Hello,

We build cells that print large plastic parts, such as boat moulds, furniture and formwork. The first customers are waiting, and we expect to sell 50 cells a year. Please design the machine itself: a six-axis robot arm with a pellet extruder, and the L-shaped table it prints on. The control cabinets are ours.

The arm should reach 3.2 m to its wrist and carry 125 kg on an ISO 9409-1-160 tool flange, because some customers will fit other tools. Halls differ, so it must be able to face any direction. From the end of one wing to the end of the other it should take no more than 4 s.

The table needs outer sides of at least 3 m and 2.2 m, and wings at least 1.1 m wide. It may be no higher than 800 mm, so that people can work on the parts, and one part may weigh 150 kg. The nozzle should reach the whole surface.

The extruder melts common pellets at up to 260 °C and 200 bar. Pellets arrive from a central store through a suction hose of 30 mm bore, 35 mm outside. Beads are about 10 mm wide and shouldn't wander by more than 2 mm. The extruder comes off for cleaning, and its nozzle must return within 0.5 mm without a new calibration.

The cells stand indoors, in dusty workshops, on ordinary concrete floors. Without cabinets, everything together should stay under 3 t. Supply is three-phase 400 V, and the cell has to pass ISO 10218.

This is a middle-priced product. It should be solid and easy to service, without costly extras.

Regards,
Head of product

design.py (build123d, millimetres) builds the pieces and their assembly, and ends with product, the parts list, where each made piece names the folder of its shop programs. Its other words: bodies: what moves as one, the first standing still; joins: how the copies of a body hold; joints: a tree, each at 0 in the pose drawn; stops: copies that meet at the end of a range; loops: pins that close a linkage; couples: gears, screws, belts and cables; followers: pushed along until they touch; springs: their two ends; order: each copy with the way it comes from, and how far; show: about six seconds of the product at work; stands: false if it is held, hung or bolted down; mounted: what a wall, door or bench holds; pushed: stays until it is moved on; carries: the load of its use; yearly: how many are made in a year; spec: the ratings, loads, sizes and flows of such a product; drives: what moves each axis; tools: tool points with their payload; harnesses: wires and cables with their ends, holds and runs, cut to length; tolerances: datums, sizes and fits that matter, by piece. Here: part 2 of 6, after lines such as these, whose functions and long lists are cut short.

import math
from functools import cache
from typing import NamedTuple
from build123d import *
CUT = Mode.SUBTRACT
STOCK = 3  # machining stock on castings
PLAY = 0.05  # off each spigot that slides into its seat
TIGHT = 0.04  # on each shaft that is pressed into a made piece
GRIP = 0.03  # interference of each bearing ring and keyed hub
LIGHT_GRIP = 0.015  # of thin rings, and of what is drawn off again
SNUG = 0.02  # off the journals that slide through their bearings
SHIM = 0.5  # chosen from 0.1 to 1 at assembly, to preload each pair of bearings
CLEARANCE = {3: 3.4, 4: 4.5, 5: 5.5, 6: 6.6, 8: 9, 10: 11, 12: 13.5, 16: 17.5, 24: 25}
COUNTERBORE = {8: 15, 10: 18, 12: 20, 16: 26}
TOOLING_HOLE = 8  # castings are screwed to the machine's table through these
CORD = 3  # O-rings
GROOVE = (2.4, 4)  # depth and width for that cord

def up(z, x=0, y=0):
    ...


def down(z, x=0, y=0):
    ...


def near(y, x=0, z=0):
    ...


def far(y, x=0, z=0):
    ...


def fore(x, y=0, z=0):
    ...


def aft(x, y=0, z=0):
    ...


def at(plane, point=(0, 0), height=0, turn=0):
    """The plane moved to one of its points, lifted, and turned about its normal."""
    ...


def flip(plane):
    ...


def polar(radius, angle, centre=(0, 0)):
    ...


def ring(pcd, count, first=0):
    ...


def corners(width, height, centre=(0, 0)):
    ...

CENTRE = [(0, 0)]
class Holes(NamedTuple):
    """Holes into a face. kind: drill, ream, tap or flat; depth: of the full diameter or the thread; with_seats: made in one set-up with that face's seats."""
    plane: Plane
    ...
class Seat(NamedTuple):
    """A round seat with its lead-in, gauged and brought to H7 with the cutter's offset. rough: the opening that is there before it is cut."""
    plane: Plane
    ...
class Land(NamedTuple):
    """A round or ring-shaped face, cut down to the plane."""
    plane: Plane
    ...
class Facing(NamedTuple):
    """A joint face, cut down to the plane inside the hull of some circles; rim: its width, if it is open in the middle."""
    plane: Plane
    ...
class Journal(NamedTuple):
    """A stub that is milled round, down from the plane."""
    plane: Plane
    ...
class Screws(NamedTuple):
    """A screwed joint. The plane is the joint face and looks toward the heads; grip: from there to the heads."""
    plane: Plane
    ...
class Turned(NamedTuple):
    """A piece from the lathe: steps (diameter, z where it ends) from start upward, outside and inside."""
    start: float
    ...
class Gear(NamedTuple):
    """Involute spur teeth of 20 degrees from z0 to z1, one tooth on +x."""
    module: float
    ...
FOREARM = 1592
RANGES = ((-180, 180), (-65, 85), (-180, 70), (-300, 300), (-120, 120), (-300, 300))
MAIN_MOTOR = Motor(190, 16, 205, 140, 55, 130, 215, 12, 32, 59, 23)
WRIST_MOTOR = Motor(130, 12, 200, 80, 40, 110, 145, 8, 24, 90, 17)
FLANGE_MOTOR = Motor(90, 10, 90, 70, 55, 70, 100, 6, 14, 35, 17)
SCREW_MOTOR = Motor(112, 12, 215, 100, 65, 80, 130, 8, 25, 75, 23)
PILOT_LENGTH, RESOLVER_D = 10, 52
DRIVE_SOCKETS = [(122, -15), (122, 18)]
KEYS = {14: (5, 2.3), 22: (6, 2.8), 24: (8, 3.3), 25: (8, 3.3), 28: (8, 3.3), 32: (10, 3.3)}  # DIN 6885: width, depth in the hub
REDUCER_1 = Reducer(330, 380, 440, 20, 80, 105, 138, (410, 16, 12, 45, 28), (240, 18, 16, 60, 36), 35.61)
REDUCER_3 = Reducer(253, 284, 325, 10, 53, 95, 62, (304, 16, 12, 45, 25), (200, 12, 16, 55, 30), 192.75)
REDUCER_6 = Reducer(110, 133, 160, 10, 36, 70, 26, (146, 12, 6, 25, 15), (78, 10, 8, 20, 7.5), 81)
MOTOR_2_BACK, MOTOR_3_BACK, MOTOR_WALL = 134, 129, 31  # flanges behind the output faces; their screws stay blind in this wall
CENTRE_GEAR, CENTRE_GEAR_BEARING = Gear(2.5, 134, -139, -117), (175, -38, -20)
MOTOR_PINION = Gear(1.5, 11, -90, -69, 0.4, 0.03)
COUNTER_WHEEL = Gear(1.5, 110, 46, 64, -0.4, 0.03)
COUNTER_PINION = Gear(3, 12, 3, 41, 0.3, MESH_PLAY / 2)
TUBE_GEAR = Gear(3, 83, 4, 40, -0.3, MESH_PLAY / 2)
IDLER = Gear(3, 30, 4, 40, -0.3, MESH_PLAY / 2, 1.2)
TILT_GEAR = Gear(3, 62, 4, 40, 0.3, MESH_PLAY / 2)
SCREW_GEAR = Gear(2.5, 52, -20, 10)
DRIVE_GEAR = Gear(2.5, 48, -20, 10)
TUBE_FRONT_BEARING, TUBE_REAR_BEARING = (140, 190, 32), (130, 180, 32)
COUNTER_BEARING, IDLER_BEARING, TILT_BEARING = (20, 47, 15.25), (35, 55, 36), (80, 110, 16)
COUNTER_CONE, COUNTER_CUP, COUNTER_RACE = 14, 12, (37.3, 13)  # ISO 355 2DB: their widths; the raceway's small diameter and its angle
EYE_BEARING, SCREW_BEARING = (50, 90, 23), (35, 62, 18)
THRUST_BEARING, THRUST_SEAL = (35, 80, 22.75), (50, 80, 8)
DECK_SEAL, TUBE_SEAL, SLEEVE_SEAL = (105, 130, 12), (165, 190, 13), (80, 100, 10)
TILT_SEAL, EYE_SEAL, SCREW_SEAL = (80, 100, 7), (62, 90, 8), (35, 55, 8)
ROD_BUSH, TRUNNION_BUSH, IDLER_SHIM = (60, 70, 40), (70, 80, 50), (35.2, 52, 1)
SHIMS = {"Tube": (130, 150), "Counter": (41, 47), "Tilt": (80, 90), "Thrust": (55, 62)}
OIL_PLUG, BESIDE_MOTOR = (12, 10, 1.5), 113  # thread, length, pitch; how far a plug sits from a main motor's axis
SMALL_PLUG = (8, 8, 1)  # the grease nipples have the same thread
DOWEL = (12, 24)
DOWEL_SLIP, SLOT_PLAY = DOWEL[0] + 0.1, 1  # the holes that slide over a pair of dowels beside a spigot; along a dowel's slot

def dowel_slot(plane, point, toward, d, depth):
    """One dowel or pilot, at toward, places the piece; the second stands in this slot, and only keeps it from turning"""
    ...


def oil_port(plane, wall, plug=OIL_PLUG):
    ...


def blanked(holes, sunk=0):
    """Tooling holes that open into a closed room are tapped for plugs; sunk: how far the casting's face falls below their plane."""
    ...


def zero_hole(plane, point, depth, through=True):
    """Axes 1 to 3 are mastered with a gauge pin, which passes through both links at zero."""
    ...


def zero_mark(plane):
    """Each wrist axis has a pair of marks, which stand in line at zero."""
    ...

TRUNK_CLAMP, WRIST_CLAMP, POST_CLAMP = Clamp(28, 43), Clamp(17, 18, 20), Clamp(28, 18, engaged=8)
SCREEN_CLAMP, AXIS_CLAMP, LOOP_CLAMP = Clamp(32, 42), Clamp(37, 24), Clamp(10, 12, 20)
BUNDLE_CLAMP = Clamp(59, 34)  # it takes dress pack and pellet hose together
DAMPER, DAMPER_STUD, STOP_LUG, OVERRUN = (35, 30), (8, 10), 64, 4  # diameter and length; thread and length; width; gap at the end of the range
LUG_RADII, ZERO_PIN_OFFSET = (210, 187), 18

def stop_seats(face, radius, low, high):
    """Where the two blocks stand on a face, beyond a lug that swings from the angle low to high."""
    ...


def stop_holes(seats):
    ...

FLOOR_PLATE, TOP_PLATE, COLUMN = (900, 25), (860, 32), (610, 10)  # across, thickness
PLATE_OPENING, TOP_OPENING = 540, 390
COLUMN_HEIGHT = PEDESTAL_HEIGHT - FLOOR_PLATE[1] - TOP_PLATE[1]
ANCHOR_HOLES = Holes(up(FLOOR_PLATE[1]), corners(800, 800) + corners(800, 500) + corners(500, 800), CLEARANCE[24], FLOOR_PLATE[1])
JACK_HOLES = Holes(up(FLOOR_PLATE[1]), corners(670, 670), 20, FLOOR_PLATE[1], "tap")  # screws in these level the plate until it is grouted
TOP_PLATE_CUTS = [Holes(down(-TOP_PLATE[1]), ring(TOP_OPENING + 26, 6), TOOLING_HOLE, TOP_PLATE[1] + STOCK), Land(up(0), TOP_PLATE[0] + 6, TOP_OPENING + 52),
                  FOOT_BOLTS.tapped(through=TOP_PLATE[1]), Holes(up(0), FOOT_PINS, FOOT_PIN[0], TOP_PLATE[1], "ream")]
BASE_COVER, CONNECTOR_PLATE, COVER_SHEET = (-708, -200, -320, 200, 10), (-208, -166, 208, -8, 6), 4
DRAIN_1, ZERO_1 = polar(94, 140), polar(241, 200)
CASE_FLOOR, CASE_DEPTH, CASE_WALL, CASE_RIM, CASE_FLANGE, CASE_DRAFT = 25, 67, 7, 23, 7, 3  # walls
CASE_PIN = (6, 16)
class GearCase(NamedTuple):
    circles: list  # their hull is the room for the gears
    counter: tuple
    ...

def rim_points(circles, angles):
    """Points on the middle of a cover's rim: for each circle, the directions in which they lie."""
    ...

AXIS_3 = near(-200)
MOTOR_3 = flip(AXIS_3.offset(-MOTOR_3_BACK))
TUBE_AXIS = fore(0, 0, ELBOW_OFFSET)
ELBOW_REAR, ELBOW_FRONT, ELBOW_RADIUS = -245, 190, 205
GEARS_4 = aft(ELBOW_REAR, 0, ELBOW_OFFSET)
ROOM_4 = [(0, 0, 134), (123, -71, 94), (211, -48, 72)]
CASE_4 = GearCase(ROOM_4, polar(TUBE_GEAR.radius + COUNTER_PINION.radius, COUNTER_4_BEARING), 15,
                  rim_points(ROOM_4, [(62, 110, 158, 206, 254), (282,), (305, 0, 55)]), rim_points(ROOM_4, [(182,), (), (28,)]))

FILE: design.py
ELBOW_BARREL_ROOM = [(0, -270), (80, -270), (80, 120), (84, 130), (84, 220), (0, 220)]
ELBOW_WEB = [(-232, 90), (-150, -70, 60), (150, -50, 60), (182, 130, 30), (182, 250, 40), (-232, 262)]
ELBOW_EARS = [polar(170, 86), polar(130, 268, ROOM_4[1][:2])]  # lugs for the machine table's screws
POST_SCREWS = Screws(near(-130, 150, 195), [(0, -22), (0, 22)], 12, 25, 10)
ELBOW_CLAMP = far(120, 150, 150)
ELBOW_PORTS = [oil_port(at(MOTOR_3, polar(BESIDE_MOTOR, angle), STOCK), MOTOR_WALL + 2) for angle in (180, 90)]
FRONT_BEARING_X = ELBOW_FRONT - 2 - TUBE_SEAL[2] - TUBE_FRONT_BEARING[2]
ELBOW_FACE = near(-150)
ELBOW_STOPS = stop_seats(ELBOW_FACE, LUG_RADII[1], RANGES[2][0] - 90, RANGES[2][1] - 90)
CAGE_RELIEF = (12, 5)  # behind each large cup: less than its diameter, depth
ELBOW_CUTS = [
    Holes(ELBOW_FACE, [polar(185, a) for a in (200, 270, 320)], TOOLING_HOLE, 50), Holes(GEARS_4.offset(-8), ELBOW_EARS, TOOLING_HOLE, 15),
    *REDUCER_3.seat(AXIS_3), Facing(MOTOR_3, [(*p, 20) for p in ring(215, 4, 45)]), Seat(MOTOR_3, MAIN_MOTOR.pilot, MOTOR_WALL, 116),
    *CASE_4.floor_cuts(GEARS_4), Seat(GEARS_4, TUBE_REAR_BEARING[1] - GRIP, TUBE_REAR_BEARING[2], 156),
    Land(TUBE_AXIS.offset(ELBOW_FRONT), 232, 162, ELBOW_RADIUS - ELBOW_FRONT), Seat(TUBE_AXIS.offset(ELBOW_FRONT), TUBE_FRONT_BEARING[1] - GRIP, ELBOW_FRONT - FRONT_BEARING_X, 164),
    *[Seat(shoulder, size[1] - CAGE_RELIEF[0], CAGE_RELIEF[1], 156, 0)
      for shoulder, size in ((GEARS_4.offset(-TUBE_REAR_BEARING[2]), TUBE_REAR_BEARING), (TUBE_AXIS.offset(FRONT_BEARING_X), TUBE_FRONT_BEARING))],
    *stop_holes(ELBOW_STOPS), zero_hole(ELBOW_FACE, (ZERO_PIN_OFFSET, -LUG_RADII[1]), 16, False), zero_mark(at(TUBE_AXIS, (0, 104), ELBOW_FRONT)),
    MAIN_MOTOR.screws(MOTOR_3).tapped(), POST_SCREWS.tapped(), WRIST_CLAMP.screws(ELBOW_CLAMP).tapped(), *ELBOW_PORTS]
CASE_TOP = CASE_DEPTH + CASE_WALL + 1
CAP_SEAT, COUNTER_BOSS = up(CASE_TOP + 12), CASE_TOP + 16
CAP_SECTION = [(77, 0), (95, 0), (95, 5), (82, 5, 2), (78, 75, 22), (0, 75), (0, 71), (74, 71, 18)]
CAP_SCREWS = Screws(CAP_SEAT, ring(178, 4, 45), 5, 12, 5)
CAP_CLAMP = at(CAP_SEAT, (0, 110), turn=90)
PLUG_BOSSES = [(p, 28, CASE_TOP + 4) for p in ((215, -40), (62, 95), (58, 34), (-110, -68))]  # centre, diameter, top; to fill and to drain each case
COVER_PORTS = [oil_port(up(top, *p), top - CASE_DEPTH) for p, _, top in PLUG_BOSSES]
COVER_PILOTS = [Holes(port.plane, CENTRE, TOOLING_HOLE, port.depth) for port in COVER_PORTS]  # the covers are screwed down by these to be milled
COVER_4_CUTS = [*CASE_4.cover_cuts(), Seat(down(CASE_DEPTH), 86, 21, lead=0), Seat(down(CASE_DEPTH), SLEEVE_SEAL[1], SLEEVE_SEAL[2], 82),
                CAP_SCREWS.tapped(), WRIST_CLAMP.screws(CAP_CLAMP).tapped(), *COVER_PILOTS[:2], *COVER_PORTS[:2]]

# the post that carries the dress pack: a U of sheet, x along its outer leg
POST = Plane((392, -395, 181), (-math.cos(math.radians(41)), 0, math.sin(math.radians(41))), (0, 1, 0))
POST_SHEET, POST_BEND, POST_WIDTH, POST_LENGTH, POST_SPAN = POST_SCREWS.grip, 12, 50, 352, 265
POST_CLAMP_SEAT = at(aft(0, 0, 180), turn=20)  # it leads the arm's harness in under the forearm, clear of the folded lower arm
DRESS_CLAMPS = [at(flip(at(POST, (66 + 84 * k, 0))), turn=turn) for k, turn in enumerate((67, 67, 67, 90))]  # each cable crests at its clamp
HOSE_CLAMP_SEAT = at(POST, (294, 0), POST_SHEET, 125)

# ---------------------------------------------------------------- forearm: z along axis 4, from axis 3

TUBE_END, EXTENDER_LENGTH, ARM_FLANGE, ARM_SPIGOT = 690, 450, (224, 20), (160, 6)
TUBE = Turned(ELBOW_REAR - 5, [(TUBE_REAR_BEARING[0] + GRIP, -205), (134, FRONT_BEARING_X - 8),
                               (TUBE_FRONT_BEARING[0] + GRIP, FRONT_BEARING_X + TUBE_FRONT_BEARING[2]), (165, 200),
                               (170, TUBE_END - ARM_FLANGE[1]), (ARM_FLANGE[0], TUBE_END), (ARM_SPIGOT[0] - PLAY, TUBE_END + ARM_SPIGOT[1])], [], 1)
TUBE_ROOM = [(0, -320), (38, -320), (38, -215, 20), (55, -185, 20), (55, 190, 30), (74, 240, 30), (74, 640, 20), (38, 680, 10), (38, 760), (0, 760)]
TUBE_GEAR_BLANK = Turned(SHIM, [(148, TUBE_GEAR.z0), (TUBE_GEAR.tip_d, TUBE_GEAR.z1), (SLEEVE_SEAL[0], CASE_DEPTH + 13)],
                         [(TUBE_REAR_BEARING[0] + GRIP + PLAY, 5), (68, CASE_DEPTH + 13)])
TUBE_GEAR_SCREWS = Screws(up(5), ring(104, 12, 15), 10, 40, 24)  # at zero, all pass the counter wheel
EXTENDER_SCREWS = Screws(down(0), ring(198, 12, 15), 12, 50, ARM_FLANGE[1])
ARM_PINS, ARM_WASHER = ring(198, 2, 30), (13, 24, 2.5)  # the spigots centre the flanges, the dowels set their angle, the screws' grip takes the torque
EXTENDER_SECTION = [(0, -STOCK), (112, -STOCK), (112, 34, 5), (82, 36, 8), (80, 427, 5), (112, 427), (112, 459), (0, 459)]
EXTENDER_ROOM = [(0, -60), (68, -60), (66, 520), (0, 520)]
EXTENDER_RIB = [(70, 20), (104, 20), (92, 90, 200), (90, 380, 100), (100, 427), (70, 427)]
EXTENDER_WEB = (221, 229, 84)  # from, to, opening; it is screwed to the machine's table by this
EXTENDER_CUTS = [
    Holes(up(EXTENDER_WEB[1]), ring(106, 6), TOOLING_HOLE, EXTENDER_WEB[1] - EXTENDER_WEB[0]),
    Land(down(0), 230, 128), Seat(down(0), ARM_SPIGOT[0], ARM_SPIGOT[1] + 1, 130), EXTENDER_SCREWS.tapped(through=36),
    *[Holes(face, ARM_PINS, DOWEL[0], DOWEL[1] / 2 + 1, "ream", False) for face in (at(down(0), turn=-60), up(EXTENDER_LENGTH))],
    Land(up(EXTENDER_LENGTH + ARM_SPIGOT[1]), 230, 126), Land(up(EXTENDER_LENGTH), 236, 190, ARM_SPIGOT[1]),
    Journal(up(EXTENDER_LENGTH + ARM_SPIGOT[1]), ARM_SPIGOT[0] - PLAY, ARM_SPIGOT[1]),
    Holes(up(EXTENDER_LENGTH), EXTENDER_SCREWS.points, CLEARANCE[12], 23)]

# ---------------------------------------------------------------- wrist: origin at its centre, x along the forearm

WRIST_REAR = TUBE_END + EXTENDER_LENGTH - FOREARM
WRIST_SCREWS = Screws(aft(WRIST_REAR), EXTENDER_SCREWS.points, 12, 45, 23 + ARM_WASHER[2])
WRIST_HALF, FORK_HALF, FORK_THROAT = 113, 89, -185
GEARS_5, CABLE_SIDE = near(-WRIST_HALF), far(WRIST_HALF)
IDLER_AT = (-TILT_GEAR.radius - IDLER.radius, 0)
ROOM_5 = [(0, 0, 103), (-291, 0, 91)]
CASE_5 = GearCase(ROOM_5, (IDLER_AT[0] - IDLER.radius - COUNTER_PINION.radius, 0), 180,
                  rim_points(ROOM_5, [(-85, -30, 30, 85), (95, 150, 210, 265)]) + [(-145, -112.5), (-145, 112.5)], rim_points(ROOM_5, [(0,), (180,)]))
MOTOR_5 = CASE_5.motor_plane(GEARS_5)
WRIST_NECK = [(0, WRIST_REAR - STOCK), (112, WRIST_REAR - STOCK), (112, -412, 30), (100, -370, 40), (96, -320), (0, -320)]
WRIST_NECK_ROOM = [(0, -480), (72, -480), (72, -320), (0, -320)]
NECK_CLAMP = at(down(-114, -380), turn=80)  # here the dress pack's loop for axis 4 ends, and that for axis 5 begins
WRIST_CLAMP_SEAT, LOOP_CLAMP_SEAT = at(CABLE_SIDE, (-205, 68)), at(CABLE_SIDE, (-48, 66), turn=-15)
# The idler's pin stands on a wide foot in a blind seat. Its screw pulls with 120 kN; 94 keep the foot down at the peak of 33 kN
IDLER_FOOT, IDLER_RELIEF, IDLER_FLOAT = (66, 10), (40, 1.5), 0.2  # across and depth; the same, of the hollow under it; end play on each side
IDLER_BOSS = [(0, 20), (44, 20), (25, 52, 5), (0, 52)]
IDLER_SHIMS = (IDLER.z0 - IDLER_FLOAT - IDLER_SHIM[2], IDLER.z1 + IDLER_FLOAT)
IDLER_CIRCLIP, IDLER_CIRCLIP_Z = (33, 41, 1.5), IDLER_SHIMS[1] + IDLER_SHIM[2]
IDLER_GROOVE = (IDLER_CIRCLIP[0], IDLER_CIRCLIP_Z, IDLER_CIRCLIP_Z + 1.6)  # DIN 471, shaft 35
IDLER_SCREW = Screws(up(-IDLER_FOOT[1], *IDLER_AT), CENTRE, 16, 60, 36)
IDLER_SEAT, IDLER_PIN_TOP = at(GEARS_5, IDLER_AT, -IDLER_FOOT[1]), COUNTER_WHEEL.z0 - 1
IDLER_PIN = Turned(-IDLER_FOOT[1], [(IDLER_FOOT[0] + GRIP, IDLER_SHIMS[0]), (IDLER_BEARING[0] + LIGHT_GRIP, IDLER_PIN_TOP)],
                   [(IDLER_RELIEF[0], IDLER_RELIEF[1] - IDLER_FOOT[1]), (CLEARANCE[16], IDLER_SCREW.grip - IDLER_FOOT[1]), (COUNTERBORE[16], IDLER_PIN_TOP)])
WRIST_TOOLING = [*[Holes(side(sign * 112, -425), CENTRE, TOOLING_HOLE, 42) for side, sign in ((near, -1), (far, 1))],
                 Holes(fore(FORK_THROAT), ring(80, 2, 90), TOOLING_HOLE, 30)]
WRIST_BLANKS = [blanked(holes) for holes in WRIST_TOOLING]
WRIST_CUTS = [
    *WRIST_TOOLING, *WRIST_BLANKS,
    Land(aft(WRIST_REAR), 230, 138), Seat(aft(WRIST_REAR), ARM_SPIGOT[0], ARM_SPIGOT[1] + 1, 140), WRIST_SCREWS.tapped(),
    *CASE_5.floor_cuts(GEARS_5), Seat(at(GEARS_5, IDLER_AT), *IDLER_FOOT), IDLER_SCREW.tapped(IDLER_SEAT),
    Holes(at(aft(WRIST_REAR), turn=-60), ARM_PINS, DOWEL_SLIP, DOWEL[1] / 2 + 1, "ream", False), zero_mark(fore(ROOM_5[0][2] + CASE_RIM, FORK_HALF + 8)),
    Facing(CABLE_SIDE, [(x, y, r + CASE_RIM) for x, y, r in ROOM_5]), CASE_5.joint(CABLE_SIDE).tapped(), WRIST_CLAMP.screws(WRIST_CLAMP_SEAT).tapped(),
    LOOP_CLAMP.screws(LOOP_CLAMP_SEAT).tapped(), BUNDLE_CLAMP.screws(NECK_CLAMP).tapped(),
    *[seat for side in (GEARS_5, CABLE_SIDE) for seat in (Seat(side, TILT_BEARING[1] - GRIP, TILT_BEARING[2], 88),
                                                         Seat(side.offset(-TILT_BEARING[2]), TILT_SEAL[1], 9, 88))]]
COVER_5_CUTS = [*CASE_5.cover_cuts(), *COVER_PILOTS[2:], *COVER_PORTS[2:]]

# tilt housing: x along axis 6
AXIS_6 = fore(176)
MOTOR_6 = aft(176 - REDUCER_6.length)
TILT_REAR, TILT_HALF, AXLE_RECESS = -75, 86, 4
AXLE_END = TILT_HALF - AXLE_RECESS - WRIST_HALF
TILT_SECTION = [(0, TILT_REAR - STOCK), (76, TILT_REAR - STOCK), (78, 50, 100), (84, 95, 60), (84, 143), (0, 143)]
TILT_GEAR_BLANK = Turned(AXLE_END, [(TILT_BEARING[0] - SNUG, 0), (90, TILT_GEAR.z0), (TILT_GEAR.tip_d, TILT_GEAR.z1)], [], 1.5)
TILT_GEAR_SCREWS = Screws(GEARS_5.offset(AXLE_END), [p for k, p in enumerate(ring(58, 8)) if k % 4], 12, 70, 57)
# both dowels take torque: they are pressed into the gear and a push fit in the housing, and their holes are held to position in both
TILT_PINS, TILT_PIN_HOLE, TILT_PIN_ZONES = ring(58, 2), DOWEL[0] + SNUG, (0.025, 0.01)
HOLLOW_AXLE = Turned(AXLE_END, [(TILT_BEARING[0] - SNUG, SHIM), (90, 6)], [(50, 6)], 1.5)
HOLLOW_AXLE_SCREWS = Screws(CABLE_SIDE.offset(AXLE_END), ring(65, 6), 6, 50, 37)
# the leads of axis 6 are tied to this drum on the hollow axle and lie round it like a clock spring, so axis 5 bends them and doesn't twist them
DRUM, DRUM_TIE, DRUM_NOTCH = Turned(HOLLOW_AXLE.end, [(84, 62)], [(77, 62)], 1), (30, 52), (110, 40)  # the tie's angle and height; the notch's angle and floor
DRUM_SCREWS = Screws(up(DRUM.start), ring(65, 3, 30), 4, 12, 5)
HOLLOW_AXLE_CUTS = [HOLLOW_AXLE_SCREWS.clear(up(AXLE_END)), DRUM_SCREWS.tapped()]
TILT_COVER = 148
TILT_COVER_SCREWS = Screws(aft(TILT_REAR), ring(129, 4), 5, 12, COVER_SHEET)
TILT_WEB = (TILT_REAR + 8, TILT_REAR + 16, 60)  # from, to, opening
TILT_TOOLING = [Holes(side, [(0, -22), (0, 22)], TOOLING_HOLE, 36) for side in (near(-84, 80), far(84, 80))]
TILT_BLANKS = [blanked(holes, 7) for holes in TILT_TOOLING]
TILT_CUTS = [
    Holes(aft(TILT_WEB[0]), ring(80, 4, 45), TOOLING_HOLE, 8), *TILT_TOOLING, *TILT_BLANKS,
    *[cut for side in (near(-TILT_HALF), far(TILT_HALF)) for cut in (Land(side, 126), Seat(side, TILT_BEARING[0] + SNUG, AXLE_RECESS))],
    Land(AXIS_6.offset(-REDUCER_6.flange_back), 174, 96), *REDUCER_6.seat(AXIS_6)[1:], Land(aft(TILT_REAR), 158, 96),
    Holes(TILT_GEAR_SCREWS.plane, TILT_PINS, TILT_PIN_HOLE, DOWEL[1] / 2 + 1, "ream", False, with_seats=True),
    TILT_GEAR_SCREWS.tapped(), HOLLOW_AXLE_SCREWS.tapped(), TILT_COVER_SCREWS.tapped(), zero_mark(far(84, ROOM_5[0][2] + CASE_RIM))]
# The outrigger lies under the heads of reducer 6's screws, and holds the dress pack between its loops for axes 5 and 6; the pack covers it
OUTRIGGER, OUTRIGGER_SHEET, OUTRIGGER_WIDTH, OUTRIGGER_KNEE = fore(155), 10, 34, -212
OUTRIGGER_CLAMP = at(aft(OUTRIGGER.origin.X, -255, 75), turn=-30)
CASE_6_SCREWS = REDUCER_6.case_joint(AXIS_6)._replace(length=35, grip=REDUCER_6.case_screws[-1] + OUTRIGGER_SHEET)
CASE_6_PORT = oil_port(far(REDUCER_6.flange_d / 2, 0, -28.5), 22, SMALL_PLUG)
CARRIER_PORTS = {REDUCER_1: [Holes(Plane.XY, [DRAIN_1], 10, REDUCER_1.length)], REDUCER_6: [oil_port(Plane.XY, 8, SMALL_PLUG)]}

# ---------------------------------------------------------------- tool flange and extruder: origin on the flange, x out of it

TOOL_DISC = Turned(-29, [(130, -18), (200, 0)], [(REDUCER_6.output_d + PLAY, -24), (40, -8), (100, 0)], 1)  # ISO 9409-1-160-11-M12
TOOL_SCREWS = Screws(fore(0), ring(160, 6), 12, 30, 12)
TOOL_PINS, SPARE_TOOL_HOLES = ring(160, 6, 30)[:1], ring(160, 6, 30)[1:]
ADAPTER_THICKNESS, ADAPTER_PILOT, ADAPTER_BORE = 25, (100 - PLAY, 6), 60
BLOCK_OUTLINE, BLOCK_FRONT = (-95, -95, 95, 95, 12), 75
# the whole extruder comes off at these four screws, whose heads lie behind the adapter's corners
BLOCK_SCREWS, BLOCK_PINS = Screws(aft(ADAPTER_THICKNESS), corners(160, 160), 12, 50, ADAPTER_THICKNESS), [(0, -65), (0, 65)]
BARREL_X = 152
DRIVE_X = BARREL_X + SCREW_GEAR.radius + DRIVE_GEAR.radius
DRIVE_CASE, DRIVE_ROOM = (BLOCK_FRONT, -80, 350, 80, 8), [(BARREL_X, 140), (DRIVE_X, 130)]
DRIVE_BOTTOM, DRIVE_FLOOR, DRIVE_TOP, THRUST_TOP, LID_TOP = -65, -28, 15, 48, 55
THRUST_Z = THRUST_TOP - THRUST_BEARING[2]
DRIVE_CASE_SCREWS = Screws(aft(BLOCK_FRONT), [(-66, 50), (66, 50), (-66, 10), (66, 10)], 10, 55, 39)
LID_SCREWS = Screws(up(DRIVE_TOP), [(x, y) for x in (108, 215, 337) for y in (-69, 69)], 10, 60, LID_TOP - DRIVE_TOP)  # four stand round the thrust
LID_PINS = [(88, -68), (318, 70)]
THROAT_LENGTH, SHIELD_SHEET, BARREL_PILOT = 150, 3, (80, 4)  # the barrel's collar centres it in the drive case
THROAT_SCREWS = Screws(down(DRIVE_BOTTOM, BARREL_X), ring(100, 4, 25), 8, 170, THROAT_LENGTH + SHIELD_SHEET)
DRIVE_MOTOR = up(LID_TOP, DRIVE_X)
SCREW_GEAR_BLANK = Turned(-58, [(SCREW_BEARING[0] + GRIP, DRIVE_FLOOR), (42, SCREW_GEAR.z0), (SCREW_GEAR.tip_d, SCREW_GEAR.z1), (THRUST_SEAL[0], THRUST_Z),
                                (THRUST_BEARING[0] + GRIP, THRUST_TOP)], [(22, THRUST_TOP)])
DRIVE_GEAR_BLANK = Turned(DRIVE_GEAR.z0, [(DRIVE_GEAR.tip_d, DRIVE_GEAR.z1), (48, 25)], [(SCREW_MOTOR.shaft_d - GRIP, 25)])
DRAW_WASHER = (10.5, 30, 2.5)

DRAW_SCREW = Screws(up(47.5, BARREL_X), CENTRE, 10, 25, 3)
THROAT = Turned(-THROAT_LENGTH, [(120, 0)], [(65.1, -15), (80.2, 0)], 1)
# cooling water runs round the barrel below the feed port, between two O-rings: diameter, from, to
WATER_GROOVE, THROAT_GROOVES = (88, -137, -123), [(65.1 + 2 * GROOVE[0], z, z + GROOVE[1]) for z in (-145, -119)]
THROAT_RING = 64  # inside, so that each ring hugs the barrel
WATER_PORTS = [Holes(side(sign * 60, 0, -68), CENTRE, 10, 15, "tap", False, 1) for side, sign in ((aft, -1), (fore, 1))]
WATER_WAYS = Holes(down(THROAT.start), ring(WATER_GROOVE[0], 2), 7, 84, "drill", False)  # plugged at the bottom
WATER_ELBOW = (10, 8, 14, 20)  # thread and its length; the hose's socket: how far from the face, and how long
BARREL = Turned(-925, [(65, -15), (BARREL_PILOT[0] - SNUG, BARREL_PILOT[1])], [(40, -880), (35, BARREL_PILOT[1])])
BARREL_LOCK, BARREL_LOCK_SEAT = (12, 35), fore(THROAT.outside[0][0] / 2, 0, -45)  # a set screw in a pocket takes the barrel's torque
FEED_SCREW = [(0, -876), (14.5, -859), (14.5, -680), (10.5, -400), (10.5, -45), (17.4, -40), (17.4, 7), (11, 7), (11, 112.5), (0, 112.5)]
FLIGHT_LEAD, FLIGHT_TURNS = 36, 22
NOZZLE = Turned(-60, [(60, -0.5), (37, 5), (40, 45)], [], 1)  # it seals with its inner end, ahead of the thread
NOZZLE_TIP, NOZZLE_MOUTH, NOZZLE_TURN = [(7, 0), (10, 21), (30, 36)], (35, 10), 100  # radius and height above the orifice; across, length
NOZZLE_BORE, ORIFICE = Holes(up(NOZZLE.end), CENTRE, 16, 70, "drill", False), Holes(down(NOZZLE.start), CENTRE, 8, 36)
HEATER, HEATER_TOP, HEATER_PITCH, ZONES = (73, 108), -350, 114, 5  # mica bands under the lagging
HEATER_SCREWS = Screws(near(2, -HEATER[0] / 2 - 4), [(0, -22), (0, 22 - HEATER[1])], 4, 16, 6)
HEATER_TURN, HEATER_LUG, HEATER_OUTLET = -80, 12, (HEATER[0] / 2 + 3.5, 0, 20 - HEATER[1])  # the leads leave upward, opposite the lugs
LEAD_LANES = (0, 11, -11, 20, -20)  # degrees from the outlets, at which each zone's lead runs up under the lagging
# Glass tape is wound round heaters and nozzle, lap on lap: z, how far it stands out to each side, slant of the lap
LAGGING_ROWS = [(-966, -38, 30, 0), (-950, -70, 44, 0), (-915, -76, 51, 0), (-888, -70, 54, 0), (-850, -54, 54, 6), (-820, -44, 53, 4), (-803, -42, 42, 4),
                (-790, -43, 57, 4), (-730, -44, 56, 4), (-720, -44, 40, 4), (-695, -45, 40, 10), (-665, -49, 51, 16), (-625, -43, 50, 20), (-590, -44, 54, 22),
                (-525, -50, 46, 10), (-485, -54, 54, -12), (-455, -47, 52, -16), (-424, -41, 40, -14), (-392, -47, 48, -10), (-350, -48, 50, -4), (-336, -42, 44, 0)]
LAGGING_DEPTH, LAGGING_TURN = 53, HEATER_TURN + 90  # half its size over lugs and leads
LAGGING_GRIP = 1.5  # the tape is wound on tight
LAGGING_RIDGES = [[(-9, 36, 12), (0, 20, 14), (9, 36, 12)], [(0, -20, 20), (-13.5, -33, 10), (0, -33.5, 13), (13.5, -33, 10)]]  # where it rides over them
# the junction box hangs from the cooled throat, clear of the barrel, on a bright strip that shields it
SHIELD_FOOT, SHIELD_WIDTH, SHIELD_OFFSET, SHIELD_DROP, SHIELD_TURN = 120, 54, 72, 178, -10
SHIELD_FACE = near(-SHIELD_OFFSET, 0, -THROAT_LENGTH - 128)
JUNCTION_SIZE, JUNCTION_FEET = (SHIELD_WIDTH, 80, 52), 6
JUNCTION_SCREWS = Screws(SHIELD_FACE, [(0, -46), (0, 46)], 4, 10, JUNCTION_FEET)
GLAND_LENGTH, PACK_GLANDS = 10, {"sensors": (4, 40, 16), "heat": (-22, 40, 22)}  # in the box's side: up from its middle, out from the shield, across
# The rupture plug seals with its cone in a seat ahead of the thread, and its disc lies at the melt bore's wall.
# Its elbow leads a burst down beside the nozzle
RUPTURE_PORT = Holes(far(NOZZLE.outside[0][0] / 2, 0, -11), CENTRE, 12, 12, "tap", False, 1.5)
NOZZLE_WALL, RUPTURE_NOSE = (NOZZLE.outside[0][0] - NOZZLE_BORE.d) / 2, 6
RUPTURE_ELBOW = (10, 16, 18)  # across, how far from the nozzle's face, how far down
FEED_BEARING, FEED_OFFSET = 110, 112
FEED_TUBE, FEED_TOP, FEED_DROP, FEED_BEND, FEED_RUN = (32, 1.5), 76, 130, (50, 70), 55
FEED_LEAD_IN, FEED_LEAD_ROUNDS = (3, 15), (0.3, 2)  # length and angle of the cone that opens the valve's O-ring; radii at its tip and its foot
FEED_PORT = Plane(Pos(0, 0, -DRIVE_BOTTOM) * Rot(0, 0, FEED_BEARING) * Pos(FEED_OFFSET - FEED_BEND[1], 0, FEED_TOP - FEED_DROP)
                  * Rot(0, FEED_BEND[0], 0) * Pos(FEED_BEND[1], 0, 0))  # where the tube's last straight begins, from the throat's top
RECEIVER_AT = polar(FEED_OFFSET, FEED_BEARING, (BARREL_X, 0))
RECEIVER_PLATE_Z, RECEIVER_SHEET = 172, 8
RECEIVER_POSTS = [(100, -42), (100, 42), (196, 58)]
TOOL_CLAMP = at(up(RECEIVER_PLATE_Z + RECEIVER_SHEET, 160, -120), turn=35)
RECEIVER_POST = Turned(-14.5, [(10, -3), (7.7, 0), (18, RECEIVER_PLATE_Z - LID_TOP)])
RECEIVER_SCREWS = Screws(up(RECEIVER_PLATE_Z), RECEIVER_POSTS, 8, 20, RECEIVER_SHEET)
RECEIVER_TUBE, RECEIVER_HEIGHT, CONE_HEIGHT, CONE_BOTTOM = (168, 2), 180, 85, 27
RECEIVER_Z = RECEIVER_PLATE_Z + RECEIVER_SHEET + CONE_HEIGHT
INLET_Z, INLET_BEARING, INLET_SLOPE, INLET_LENGTH, CUFF, HOOD = 45, 135, 15, 70, (42, 50), (182, 150)
LOADER_LUGS = [Plane(Rot(0, 0, turn) * fore(RECEIVER_TUBE[0] / 2, 0, -42).location) for turn in (30, 150, 270)]
LOADER_SCREWS, RIVET_NUT = Screws(Plane.XY, CENTRE, 4, 16, 8), (6, 10)
# Under the receiver a light flap hangs beside a mitred spout. The loader's suction draws it shut, and each batch falls past it when the loader stops
VALVE_SECTION = [(0, 12), (16, 12), (16, 0), (33, 0, 3), (33, -80, 3), (21, -95), (21, -114), (0, -114)]
VALVE_ROOM = [(0, -2), (31, -2), (31, -79), (16.1, -95), (16.1, -114), (0, -114)]
VALVE_GROOVE, VALVE_RING = -108, 31  # the O-ring's inside, so that it hugs the feed tube
FLAP_PIVOT, FLAP_PIN = near(0, -20, -8), 3
FLAP, FLAP_SHUT, FLAP_OPEN = (36, 74, 0.8), 30, -4  # width, length, sheet; degrees from plumb
HOOD_SEAM, LID_OPENING = -35, 65
BLOCK_CUTS = [BLOCK_SCREWS.tapped(), Holes(BLOCK_SCREWS.plane, BLOCK_PINS, DOWEL[0], DOWEL[1] / 2 + 1, "ream", False),
              DRIVE_CASE_SCREWS.counterbores(DRIVE_CASE_SCREWS.plane, 11), DRIVE_CASE_SCREWS.clear(sunk=11)]
SCREW_SEAL_Z = DRIVE_BOTTOM + BARREL_PILOT[1] + 4
DRIVE_PORTS = [oil_port(near(DRIVE_CASE[1], DRIVE_X, z), wall) for z, wall in ((24, 41), (-20, 16))]  # to fill, in the lid; to drain
THRUST_GREASE = Holes(far(DRIVE_CASE[3], BARREL_X, THRUST_Z), CENTRE, SMALL_PLUG[0], SMALL_PLUG[1], "tap", False, SMALL_PLUG[2])
DRIVE_CASE_CUTS = [
    *[Seat(up(DRIVE_TOP, x), d, DRIVE_TOP - DRIVE_FLOOR, lead=0) for x, d in DRIVE_ROOM],
    Seat(up(DRIVE_FLOOR, BARREL_X), SCREW_BEARING[1] - GRIP, SCREW_BEARING[2] + SHIM),
    Seat(THROAT_SCREWS.plane, *BARREL_PILOT), Seat(THROAT_SCREWS.plane.offset(-BARREL_PILOT[1]), SCREW_SEAL[1], 15),
    THROAT_SCREWS.tapped(), LID_SCREWS.tapped(), Holes(up(DRIVE_TOP), LID_PINS, CASE_PIN[0], 9, "ream", False), DRIVE_CASE_SCREWS.tapped(), DRIVE_PORTS[1]]
LID_CUTS = [
    Seat(down(DRIVE_TOP, BARREL_X), THRUST_BEARING[1] - TIGHT, THRUST_TOP - DRIVE_TOP), Seat(down(THRUST_TOP, BARREL_X), LID_OPENING, LID_TOP - THRUST_TOP + 0.5, lead=0),
    Seat(DRIVE_MOTOR, SCREW_MOTOR.pilot, LID_SCREWS.grip + 0.3), LID_SCREWS.clear(), Holes(up(LID_TOP), LID_PINS[:1], CASE_PIN[0], LID_SCREWS.grip, "ream"),
    dowel_slot(down(DRIVE_TOP), *[(x, -y) for x, y in LID_PINS[::-1]], CASE_PIN[0], CASE_PIN[1] / 2 + 1),
    DRIVE_PORTS[0], THRUST_GREASE, Holes(THRUST_GREASE.plane, CENTRE, 5, DRIVE_CASE[3] - THRUST_BEARING[1] / 2 + 1),
    SCREW_MOTOR.screws(DRIVE_MOTOR).tapped(), Holes(up(LID_TOP), RECEIVER_POSTS, 10, 17, "tap", False)]
COUNTER_SEAT = 28
COUNTERSHAFT = Turned(-15, [(COUNTER_BEARING[0] + LIGHT_GRIP, 0), (27, COUNTER_PINION.z0), (COUNTER_PINION.tip_d, COUNTER_PINION.z1), (30, COUNTER_WHEEL.z0),
                            (COUNTER_SEAT + 0.05, CASE_DEPTH), (COUNTER_BEARING[0] + LIGHT_GRIP, CASE_DEPTH + 15)])  # the wheel is shrunk on, and grips with 400 N m
COUNTER_WHEEL_BLANK = Turned(COUNTER_WHEEL.z0, [(COUNTER_WHEEL.tip_d, COUNTER_WHEEL.z1)], [(COUNTER_SEAT, COUNTER_WHEEL.z1)])
IDLER_BLANK = Turned(IDLER.z0, [(IDLER.tip_d, IDLER.z1)], [(IDLER_BEARING[1] - LIGHT_GRIP, IDLER.z1)])
COUNTER_KEY, KEY_HEIGHT, COUNTER_KEY_SEAT = (8, 18), 7, Plane((COUNTER_SEAT / 2 - 4, 0, 56), (0, 0, 1), (1, 0, 0))

# ---------------------------------------------------------------- table: origin under its outer corner, x along the long side

TABLE = Pos(1857, -2945, 0) * Rot(0, 0, 77)  # the nozzle just reaches the outer corner
TABLE_LONG, TABLE_SHORT, TABLE_WING, TABLE_HEIGHT, TOP_SHEET, TOP_CORNER = 3510, 2520, 1220, 720, 10, 22
TABLE_RAIL, TABLE_LEG, LEG_BOTTOM = (50, 100, 3), (100, 6), 40  # walls and legs
RAIL_UNDER = TABLE_HEIGHT - TOP_SHEET - TABLE_RAIL[1]
RAIL_LEVEL, RAIL_LINES = Pos(0, 0, RAIL_UNDER + TABLE_RAIL[1] / 2), (TABLE_RAIL[0] / 2, TABLE_WING - TABLE_RAIL[0] / 2)
LEG_INSET, PANEL_SHEET, PANEL_GAP, PANEL_MARGIN, PANEL_BOTTOM = 8, 2, 2, 24, 22
NARROW_PANEL, WIDE_PANEL = 1119, 1250
PANEL_ROWS = (70, 420, 560)
FOOT_PLATE, FOOT_STUD = (96, 16), 16
LEG_CENTRE = LEG_INSET + TABLE_LEG[0] / 2
SEAMS = [LEG_INSET + k * (NARROW_PANEL + PANEL_GAP) for k in (1, 2)]
LEGS = [*[(x, y) for y in (LEG_CENTRE, TABLE_WING - LEG_CENTRE) for x in (*SEAMS, TABLE_LONG - LEG_CENTRE)],
        *[(LEG_CENTRE, y) for y in (LEG_CENTRE, TABLE_SHORT / 2, TABLE_SHORT - LEG_CENTRE)], (TABLE_WING - LEG_CENTRE, TABLE_SHORT - LEG_CENTRE)]
LEG_HOLES = [(x, z - LEG_BOTTOM) for x in (-25, 25) for z in PANEL_ROWS]
LEG_CUTS = [Holes(Plane(Rot(0, 0, turn) * near(-TABLE_LEG[0] / 2).location), LEG_HOLES, 6, TABLE_LEG[1], "tap") for turn in (0, -90)]
LONG_SIDE, SHORT_SIDE = near(LEG_INSET), Plane((LEG_INSET, 0, 0), (0, -1, 0), (-1, 0, 0))
PANELS = [(LONG_SIDE, LEG_INSET, NARROW_PANEL), (LONG_SIDE, SEAMS[0], NARROW_PANEL), (LONG_SIDE, SEAMS[1], WIDE_PANEL),
          (SHORT_SIDE, -TABLE_SHORT / 2, WIDE_PANEL), (SHORT_SIDE, LEG_INSET - TABLE_SHORT, WIDE_PANEL)]  # side, seam where it begins, width
PANEL_TAB = (40, 20, 6)  # it hangs from the rail behind each panel's middle screw: width, length below the screw, thickness
PANEL_TABS = [at(side, (seam + (PANEL_GAP + width) / 2, PANEL_ROWS[-1]), -PANEL_TAB[2]) for side, seam, width in PANELS]
PANEL_TAB_HOLE = Holes(up(PANEL_TAB[2]), CENTRE, 6, PANEL_TAB[2], "tap")
SCANNER_EAR = LEG_INSET + PANEL_GAP / 2 + PANEL_MARGIN
SCANNER_EARS = [at(LONG_SIDE, (SCANNER_EAR, PANEL_ROWS[1])), at(SHORT_SIDE, (-SCANNER_EAR, PANEL_ROWS[1]))]
SCANNER_SCREWS = Screws(Plane.XY, CENTRE, 6, 16, PANEL_SHEET + 3, "ISO7380")
CROSS_RAILS = [*[Pos(x, TABLE_RAIL[0], 0) * Rot(0, 0, 90) for x in (25, TABLE_WING, SEAMS[1], TABLE_LONG - 25)],
               *[Pos(TABLE_RAIL[0], y, 0) for y in (TABLE_SHORT / 2, 1860, TABLE_SHORT - 25)]]
SCANNER = Rot(0, 0, 225) * Pos(48, 0, 310)
WORKPIECE_AT, WORKPIECE_HEIGHT, BEAD = (1980, 50), 52, (10, 4)  # the bead's width and height
LOBES, LOBE, VALLEY = 8, (128, 36), 17  # count; each lobe's distance from the middle and its radius; radius between two lobes


# ================================================================ sketches and features

def figure(points):
    """A polygon; a third number rounds that corner."""
    with BuildSketch() as s:
        Polygon(*[p[:2] for p in points], align=None)
        for x, y, radius in [p for p in points if len(p) > 2]:
            fillet(s.vertices().sort_by_distance((x, y, 0))[0], radius)
    return s.sketch


def blended(plane, points):
    """A section for a loft, as the poles of its edges: a corner with a third number is blended over that length."""
    ends, edges = [], []
    for before, (x, y, *length), after in zip(points[-1:] + points[:-1], points, points[1:] + points[:1]):
        corner = Vector(x, y)
        ends.append([corner + (Vector(p[:2]) - corner).normalized() * sum(length) for p in (before, after)])
    for point, (enter, leave), (onward, _) in zip(points, ends, ends[1:] + ends[:1]):
        edges += [(enter, Vector(point[:2]), leave)] * (len(point) > 2) + [(leave, onward)]
    return [[plane.from_local_coords(pole) for pole in edge] for edge in edges]


def lofted(sections):
    """A smooth solid through sections, in cubic spans that don't overshoot them."""
    def rail(points):
        slopes = [(points[min(k + 1, len(points) - 1)] - points[max(k - 1, 0)]).normalized() for k in range(len(points))]
        return [(a, a + p * (b - a).length / 3, b - q * (b - a).length / 3, b) for a, b, p, q in zip(points, points[1:], slopes, slopes[1:])]

    faces = [Face(Wire([Edge.make_bezier(*edge) for edge in section])) for section in (sections[0], sections[-1])]
    for strip in zip(*sections):
        faces += [Face.make_bezier_surface(span) for span in zip(*[rail(points) for points in zip(*strip)])]
    return Solid(Shell(faces))


def box(x0, y0, x1, y1, *radius):
    return figure([(x0, y0, *radius), (x1, y0, *radius), (x1, y1, *radius), (x0, y1, *radius)])


def annulus(d, inner=0, points=CENTRE):
    with BuildSketch() as s:
        with Locations(*points):
            Circle(d / 2)
            if inner:
                Circle(inner / 2, mode=CUT)
    return s.sketch


def hull(circles, grow=0):
    """The outline round circles (x, y, radius) that are listed anticlockwise."""
    ways = [math.degrees(math.atan2(v - y, u - x) - math.acos((r - q) / math.hypot(u - x, v - y)))
            for (x, y, r), (u, v, q) in zip(circles, circles[1:] + circles[:1])]
    with BuildSketch() as s:
        with BuildLine():
            for k, (x, y, r) in enumerate(circles):
                sweep_angle = (ways[k] - ways[k - 1]) % 360
                ThreePointArc(*[polar(r + grow, ways[k - 1] + share * sweep_angle, (x, y)) for share in (0, 0.5, 1)])
                u, v, q = circles[(k + 1) % len(circles)]
                Line(polar(r + grow, ways[k], (x, y)), polar(q + grow, ways[k], (u, v)))
        make_face()
    return s.sketch


def slot(width, length):
    return hull([((length - width) / 2, 0, width / 2), ((width - length) / 2, 0, width / 2)])


def pad(sketch, plane, z0, z1, mode=Mode.ADD, taper=0):
    extrude(plane.offset(z0) * sketch, abs(z1 - z0), dir=plane.z_dir * math.copysign(1, z1 - z0), taper=taper, mode=mode)


def spin(section, plane=Plane.XY, mode=Mode.ADD):
    """Revolves points (radius, height) about the plane's normal."""
    revolve(plane * (Plane.XZ * figure(section)), Axis(plane.origin, plane.z_dir), mode=mode)


def spun(section):
    with BuildPart() as p:
        spin(section)
    return p.part


def cushion(sketch, plane, z0, z1, radius, taper=0):
    """An extrusion with its far edge rounded."""
    with BuildPart() as p:
        pad(sketch, Plane.XY, z0, z1, taper=taper)
        fillet(p.edges().group_by(Axis.Z)[-1], radius)
    return plane.location * p.part


def boss(plane, d, below, above=0):
    spin([(0, -below), (d / 2 + 0.1 * (below + above), -below), (d / 2, above, 2), (0, above)], plane)


def machine(cuts):
    tools = [solid for feature in cuts if not isinstance(feature, Gear) for solid in feature.solids()]
    if tools:
        add(tools, mode=CUT)
    for gear in [feature for feature in cuts if isinstance(feature, Gear)]:
        gear.cut()


def machined(casting, cuts):
    with BuildPart() as p:
        add(casting)
        machine(cuts)
    return p.part


def turned(blank, *cuts):
    with BuildPart() as p:
        blank.build()
        machine(cuts)
    return p.part


def keyway(d, z0, z1, mode=CUT, play=0):
    width, depth = KEYS[d]
    pad(box(0, play - width / 2, d / 2 + depth - 10 * play, width / 2 - play), Plane.XY, z0, z1, mode)


def plate(outline, thickness, *holes):
    """Flat sheet on z = 0; holes are pairs of diameter and points."""
    with BuildPart() as p:
        pad(outline, Plane.XY, 0, thickness)
        for d, points in holes:
            pad(annulus(d, 0, points), Plane.XY, 0, thickness, CUT)
    return p.part


def holes_for(screws):
    return CLEARANCE[screws.m], screws.points


def tube(d, wall, length):
    return plate(annulus(d, d - 2 * wall), length)


def box_section(width, height, wall):
    with BuildSketch() as s:
        RectangleRounded(width, height, 2 * wall)
        RectangleRounded(width - 2 * wall, height - 2 * wall, wall, mode=CUT)
    return s.sketch


# ================================================================ standard parts

@cache
def make_screw(standard, m, length):
    head = {3: 5.5, 4: 7, 5: 8.5, 6: 10, 8: 13, 10: 16, 12: 18, 16: 24, 24: 36}[m] / 2
    key = {3: 2.5, 4: 3, 5: 4, 6: 5, 8: 6, 10: 8, 12: 10, 16: 14, 24: 36}[m]
    shank = [(0, -length), (m / 2 - 0.5, -length), (m / 2, 0.5 - length), (m / 2, 0)]
    with BuildPart() as p:
        if standard == "ISO4017":
            spin(shank + [(0, 0)])
            pad(figure(ring(key / math.cos(math.pi / 6), 6)), Plane.XY, 0, 0.625 * m)
        elif standard == "ISO7380":
            spin(shank + [(0.875 * m, 0), (0.875 * m, 0.15 * m), (0.45 * m, 0.55 * m), (0, 0.55 * m)])
            pad(figure(ring((key - 1) / math.cos(math.pi / 6), 6)), Plane.XY, 0.2 * m, m, CUT)
        else:
            spin(shank + [(head, 0), (head, 0.9 * m), (head - 0.09 * m, m), (0, m)])
            pad(figure(ring(key / math.cos(math.pi / 6), 6)), Plane.XY, 0.45 * m, m, CUT)
    return p.part


@cache
def make_headless_screw(m, length):
    """A set screw or a taper plug."""
    r = m / 2
    with BuildPart() as p:
        spin([(0, -length), (r - 0.5, -length), (r, 0.5 - length), (r, 0), (0, 0)])
        pad(figure(ring(r / math.cos(math.pi / 6), 6)), Plane.XY, -5, 0, CUT)
    return p.part


@cache
def make_pin(d, length):
    return turned(Turned(0, [(d, length)], [], d / 10))


@cache
def make_ring(bore, outside, width):
    """A washer, spacer or bush."""
    return turned(Turned(0, [(outside, width)], [(bore, width)], 0.5))


@cache
def make_shim(name):
    bore, outside = SHIMS[name]
    return plate(annulus(outside - 0.2, bore + 0.2), SHIM)


@cache
def make_lip_seal(bore, outside, width):
    r, q = bore / 2, outside / 2
    return spun([(r + 1.5, 0), (q - 0.6, 0), (q, 0.6), (q, width), (r + 1, width), (r + 1, 0.5 * width), (r, 0.3 * width), (r, 0.2 * width)])


@cache
def make_o_ring(seat):
    with BuildPart() as p:
        Torus((seat - 5 + CORD) / 2, CORD / 2)
    return p.part


@cache
def make_inner_ring(bore, outside, width):
    r, step = bore / 2, (outside - bore) / 6
    return spun([(r + 0.6, 0), (r + step, 0), (r + step, 0.3 * width), (r + 1.5 * step, 0.3 * width), (r + 1.5 * step, 0.7 * width),
                 (r + step, 0.7 * width), (r + step, width), (r + 0.6, width), (r, width - 0.6), (r, 0.6)])


@cache
def make_outer_ring(bore, outside, width):
    q, step, gap = outside / 2, (outside - bore) / 6, 0.03
    lip, floor = q - 2 * step + gap, q - 1.5 * step + gap
    return spun([(q - step, 0), (q - 0.6, 0), (q, 0.6), (q, width - 0.6), (q - 0.6, width), (q - step, width), (q - step, width - 1), (lip, width - 1),
                 (lip, 0.7 * width + gap), (floor, 0.7 * width + gap), (floor, 0.3 * width - gap), (lip, 0.3 * width - gap), (lip, 1), (q - step, 1)])


def raceway(z, gap=0):
    return COUNTER_RACE[0] / 2 + z * math.tan(math.radians(COUNTER_RACE[1])) - gap, z


@cache
def make_counter_cup():
    q = COUNTER_BEARING[1] / 2
    return spun([raceway(0), (q - 0.6, 0), (q, 0.6), (q, COUNTER_CUP - 0.6), (q - 0.6, COUNTER_CUP), raceway(COUNTER_CUP)])


@cache
def make_counter_cone():
    """With its rollers and cage."""
    r, back, gap = COUNTER_BEARING[0] / 2, COUNTER_BEARING[2], 0.03
    front, rib = back - COUNTER_CONE, 1.5 * r
    return spun([(r + 0.6, front), raceway(front, gap), raceway(COUNTER_CUP, gap), (rib, COUNTER_CUP + 1), (rib, back), (r + 0.6, back), (r, back - 0.6), (r, front + 0.6)])


@cache
def make_clamp(clamp):
    half = clamp.reach + 14
    with BuildPart() as p:
        pad(figure([(-half, 0), (half, 0), (half, clamp.top, 1.5), (-half, clamp.top, 1.5)]), fore(0), -clamp.length / 2, clamp.length / 2)
        pad(annulus(clamp.bore, 0, clamp.bores), fore(0), -clamp.length, clamp.length, CUT)
        machine([clamp.screws(Plane.XY).clear()])
    return p.part


@cache
def make_damper():
    (d, length), (m, stud) = DAMPER, DAMPER_STUD
    return spun([(0, -stud), (m / 2, -stud), (m / 2, 0), (d / 2, 0), (d / 2, length, 3), (0, length)])


def make_grease_nipple():
    r = SMALL_PLUG[0] / 2
    with BuildPart() as p:
        spin([(0, -5.5), (r, -5.5), (r, 3), (2.3, 4.5), (2.3, 6), (3.25, 7.5), (2, 9.5), (0, 9.5)])
        pad(figure(ring(9 / math.cos(math.pi / 6), 6)), Plane.XY, 0, 3)
    return p.part


def make_key():
    return plate(slot(*COUNTER_KEY), KEY_HEIGHT)


# ================================================================ bought drives

def motor_inside(motor):
    """Radius of the rotor, and where rotor, brake and resolver begin and end."""
    end = motor.length
    return 0.27 * motor.frame, (0.15 * end, 0.7 * end), (0.76 * end, 0.94 * end), (end + 6, end + 26)


@cache
def make_motor_stator(motor):
    radius, rotor, brake, resolver = motor_inside(motor)
    half, cut, pilot = motor.frame / 2 - 4, motor.pcd / 2 * math.sqrt(2) - 1.3 * motor.m - motor.frame / 2, (motor.pilot - PLAY) / 2
    with BuildPart() as p:
        pad(box(*[side * motor.frame / 2 for side in (-1, -1, 1, 1)], motor.frame / 5.5), Plane.XY, 0, motor.flange)
        body = figure([(*polar(y, a + 90, polar(half, a)), 6) for a in range(0, 360, 90) for y in (-cut, cut)])
        add(cushion(body, Plane.XY, motor.flange, motor.length, 4))
        spin([(0, motor.length), (motor.cap_d / 2, motor.length), (motor.cap_d / 2, motor.length + motor.cap, 8), (0, motor.length + motor.cap)])
        spin([(0, 0), (pilot, 0), (pilot, -3), (pilot - GROOVE[0], -3), (pilot - GROOVE[0], -3 - GROOVE[1]), (pilot, -3 - GROOVE[1]),
              (pilot, 1 - PILOT_LENGTH), (pilot - 1, -PILOT_LENGTH), (0, -PILOT_LENGTH)])
        if motor is SCREW_MOTOR:
            pad(box(30, -32, 140, 34, 10), Plane.XY, motor.length + 4, motor.length + 40)
            pad(annulus(motor.power_socket, 0, DRIVE_SOCKETS), Plane.XY, motor.length + 40, motor.length + 50)
            boss(near(-half - 3, 10, motor.length - 14), 14, 5)
        else:
            pad(box(0, 4 - 1.6 * motor.power_socket, motor.cap_d / 2 + 2, 1.6 * motor.power_socket - 4, 3), Plane.XY, motor.length, motor.length + 31)
            for (x, y, z), d in zip(motor.sockets, (motor.power_socket, 12)):
                pad(annulus(d), fore(x, y, z), -12, 0)
        pad(annulus(2 * radius + 1), Plane.XY, rotor[0] - 0.05, rotor[1] + 0.05, CUT)
        pad(annulus(motor.shaft_d + 0.06), Plane.XY, -PILOT_LENGTH, resolver[1] + 1, CUT)
        pad(annulus(2.4 * radius), Plane.XY, *brake, CUT)
        pad(annulus(RESOLVER_D), Plane.XY, *resolver, CUT)
        machine([motor.screws(Plane.XY).clear()])
    return p.part


@cache
def make_motor_rotor(motor):
    radius, rotor, _, resolver = motor_inside(motor)
    with BuildPart() as p:
        if motor is WRIST_MOTOR:
            Turned(-motor.shaft, [(MOTOR_PINION.tip_d, MOTOR_PINION.z1), (15, MOTOR_PINION.z1 + 4), (motor.shaft_d, resolver[1])]).build()
            MOTOR_PINION.cut()
        else:
            Turned(-motor.shaft, [(motor.shaft_d, resolver[1])]).build()
            keyway(motor.shaft_d, 2 - motor.shaft, -PILOT_LENGTH - 6, Mode.ADD, 0.02)
        pad(annulus(2 * radius), Plane.XY, *rotor)
    return p.part


@cache
def make_motor_brake(motor):
    radius, _, brake, _ = motor_inside(motor)
    return turned(Turned(brake[0], [(2.4 * radius, brake[1])], [(motor.shaft_d + 1, brake[1])]))


@cache
def make_motor_resolver(motor):
    z0, z1 = motor_inside(motor)[3]
    return turned(Turned(z0, [(RESOLVER_D, z1)], [(motor.shaft_d + 1, z1)]))


def carrier_outline(reducer, gap=0):
    r, rib, length = 0.4 * reducer.body_d + gap, 0.44 * reducer.body_d + gap, reducer.length
    return [(r, -0.35 * length + gap), (rib, -0.35 * length + gap), (rib, -0.8 * length - gap), (r, -0.8 * length - gap)]


def make_reducer_case(reducer):
    r, back, inside = (reducer.body_d - PLAY) / 2, -reducer.flange_back, carrier_outline(reducer, 0.04)
    front, rear = back + reducer.case_screws[4], -reducer.length
    opening = [(FLANGE_MOTOR.pilot / 2, rear), (FLANGE_MOTOR.pilot / 2, rear + 11), (inside[0][0], rear + 11)] if reducer is REDUCER_6 else [(inside[0][0], rear)]
    with BuildPart() as p:
        spin([(inside[0][0], -reducer.neck), (r, -reducer.neck), (r, front), (reducer.flange_d / 2, front, 1.5), (reducer.flange_d / 2, back), (r, back),
              (r, back - 5), (r - GROOVE[0], back - 5), (r - GROOVE[0], back - 5 - GROOVE[1]), (r, back - 5 - GROOVE[1]),
              (r, rear + 1), (r - 1, rear), *opening, *inside[::-1]])
        machine([reducer.case_joint().clear()])
        if reducer is REDUCER_6:
            machine([FLANGE_MOTOR.screws(down(rear)).tapped(through=11), CASE_6_PORT])
    return p.part


def make_reducer_output(reducer):
    r, inside = (reducer.output_d - PLAY) / 2, carrier_outline(reducer)
    rear = (12 if reducer is REDUCER_6 else 1) - reducer.length
    bore, (race, z0, z1) = reducer.bore / 2, CENTRE_GEAR_BEARING
    hollow = [(bore, z0 - 0.04), (race / 2 + 0.04, z0 - 0.04), (race / 2 + 0.04, z1 + 0.04), (bore, z1 + 0.04), (bore, 0)]
    face = hollow if reducer is REDUCER_1 else [(bore, -8), (0, -8), (0, 0)]
    with BuildPart() as p:
        spin([*face, (r - 1, 0), (r, -1), (r, 1 - reducer.neck), (inside[0][0], 1 - reducer.neck), *inside, (inside[0][0], rear), (reducer.bore / 2, rear)])
        machine([reducer.output_joint().tapped(), *CARRIER_PORTS.get(reducer, [])])
    return p.part


def make_reducer_input(reducer, motor, motor_face):
    """The input gear that is keyed to the motor's shaft; motor_face: how far that lies behind the output face."""
    rear, tip = PILOT_LENGTH + 3 - motor_face, motor.shaft - motor_face
    with BuildPart() as p:
        Turned(rear, [(reducer.bore - 0.1, -9)]).build()
        pad(annulus(motor.shaft_d), Plane.XY, rear, tip, CUT)
        keyway(motor.shaft_d, rear, tip)
    return p.part


def make_centre_gear():
    race, z0, z1 = CENTRE_GEAR_BEARING
    blank = Turned(CENTRE_GEAR.z0, [(CENTRE_GEAR.tip_d, CENTRE_GEAR.z1), (160, 0.96 - REDUCER_1.length), (REDUCER_1.bore - 0.08, z0), (race, z1)], [(112, z1)])
    return turned(blank, CENTRE_GEAR)


# ================================================================ pedestal and base

def make_floor_plate():
    half = FLOOR_PLATE[0] / 2
    return machined(plate(box(-half, -half, half, half, 40), FLOOR_PLATE[1], (PLATE_OPENING, CENTRE)), [ANCHOR_HOLES, JACK_HOLES])


def make_pedestal_column():
    return tube(*COLUMN, COLUMN_HEIGHT)


def make_pedestal_top():
    with BuildPart() as p:
        pad(annulus(TOP_PLATE[0], TOP_OPENING), Plane.XY, -TOP_PLATE[1], STOCK)
        machine(TOP_PLATE_CUTS)
    return p.part
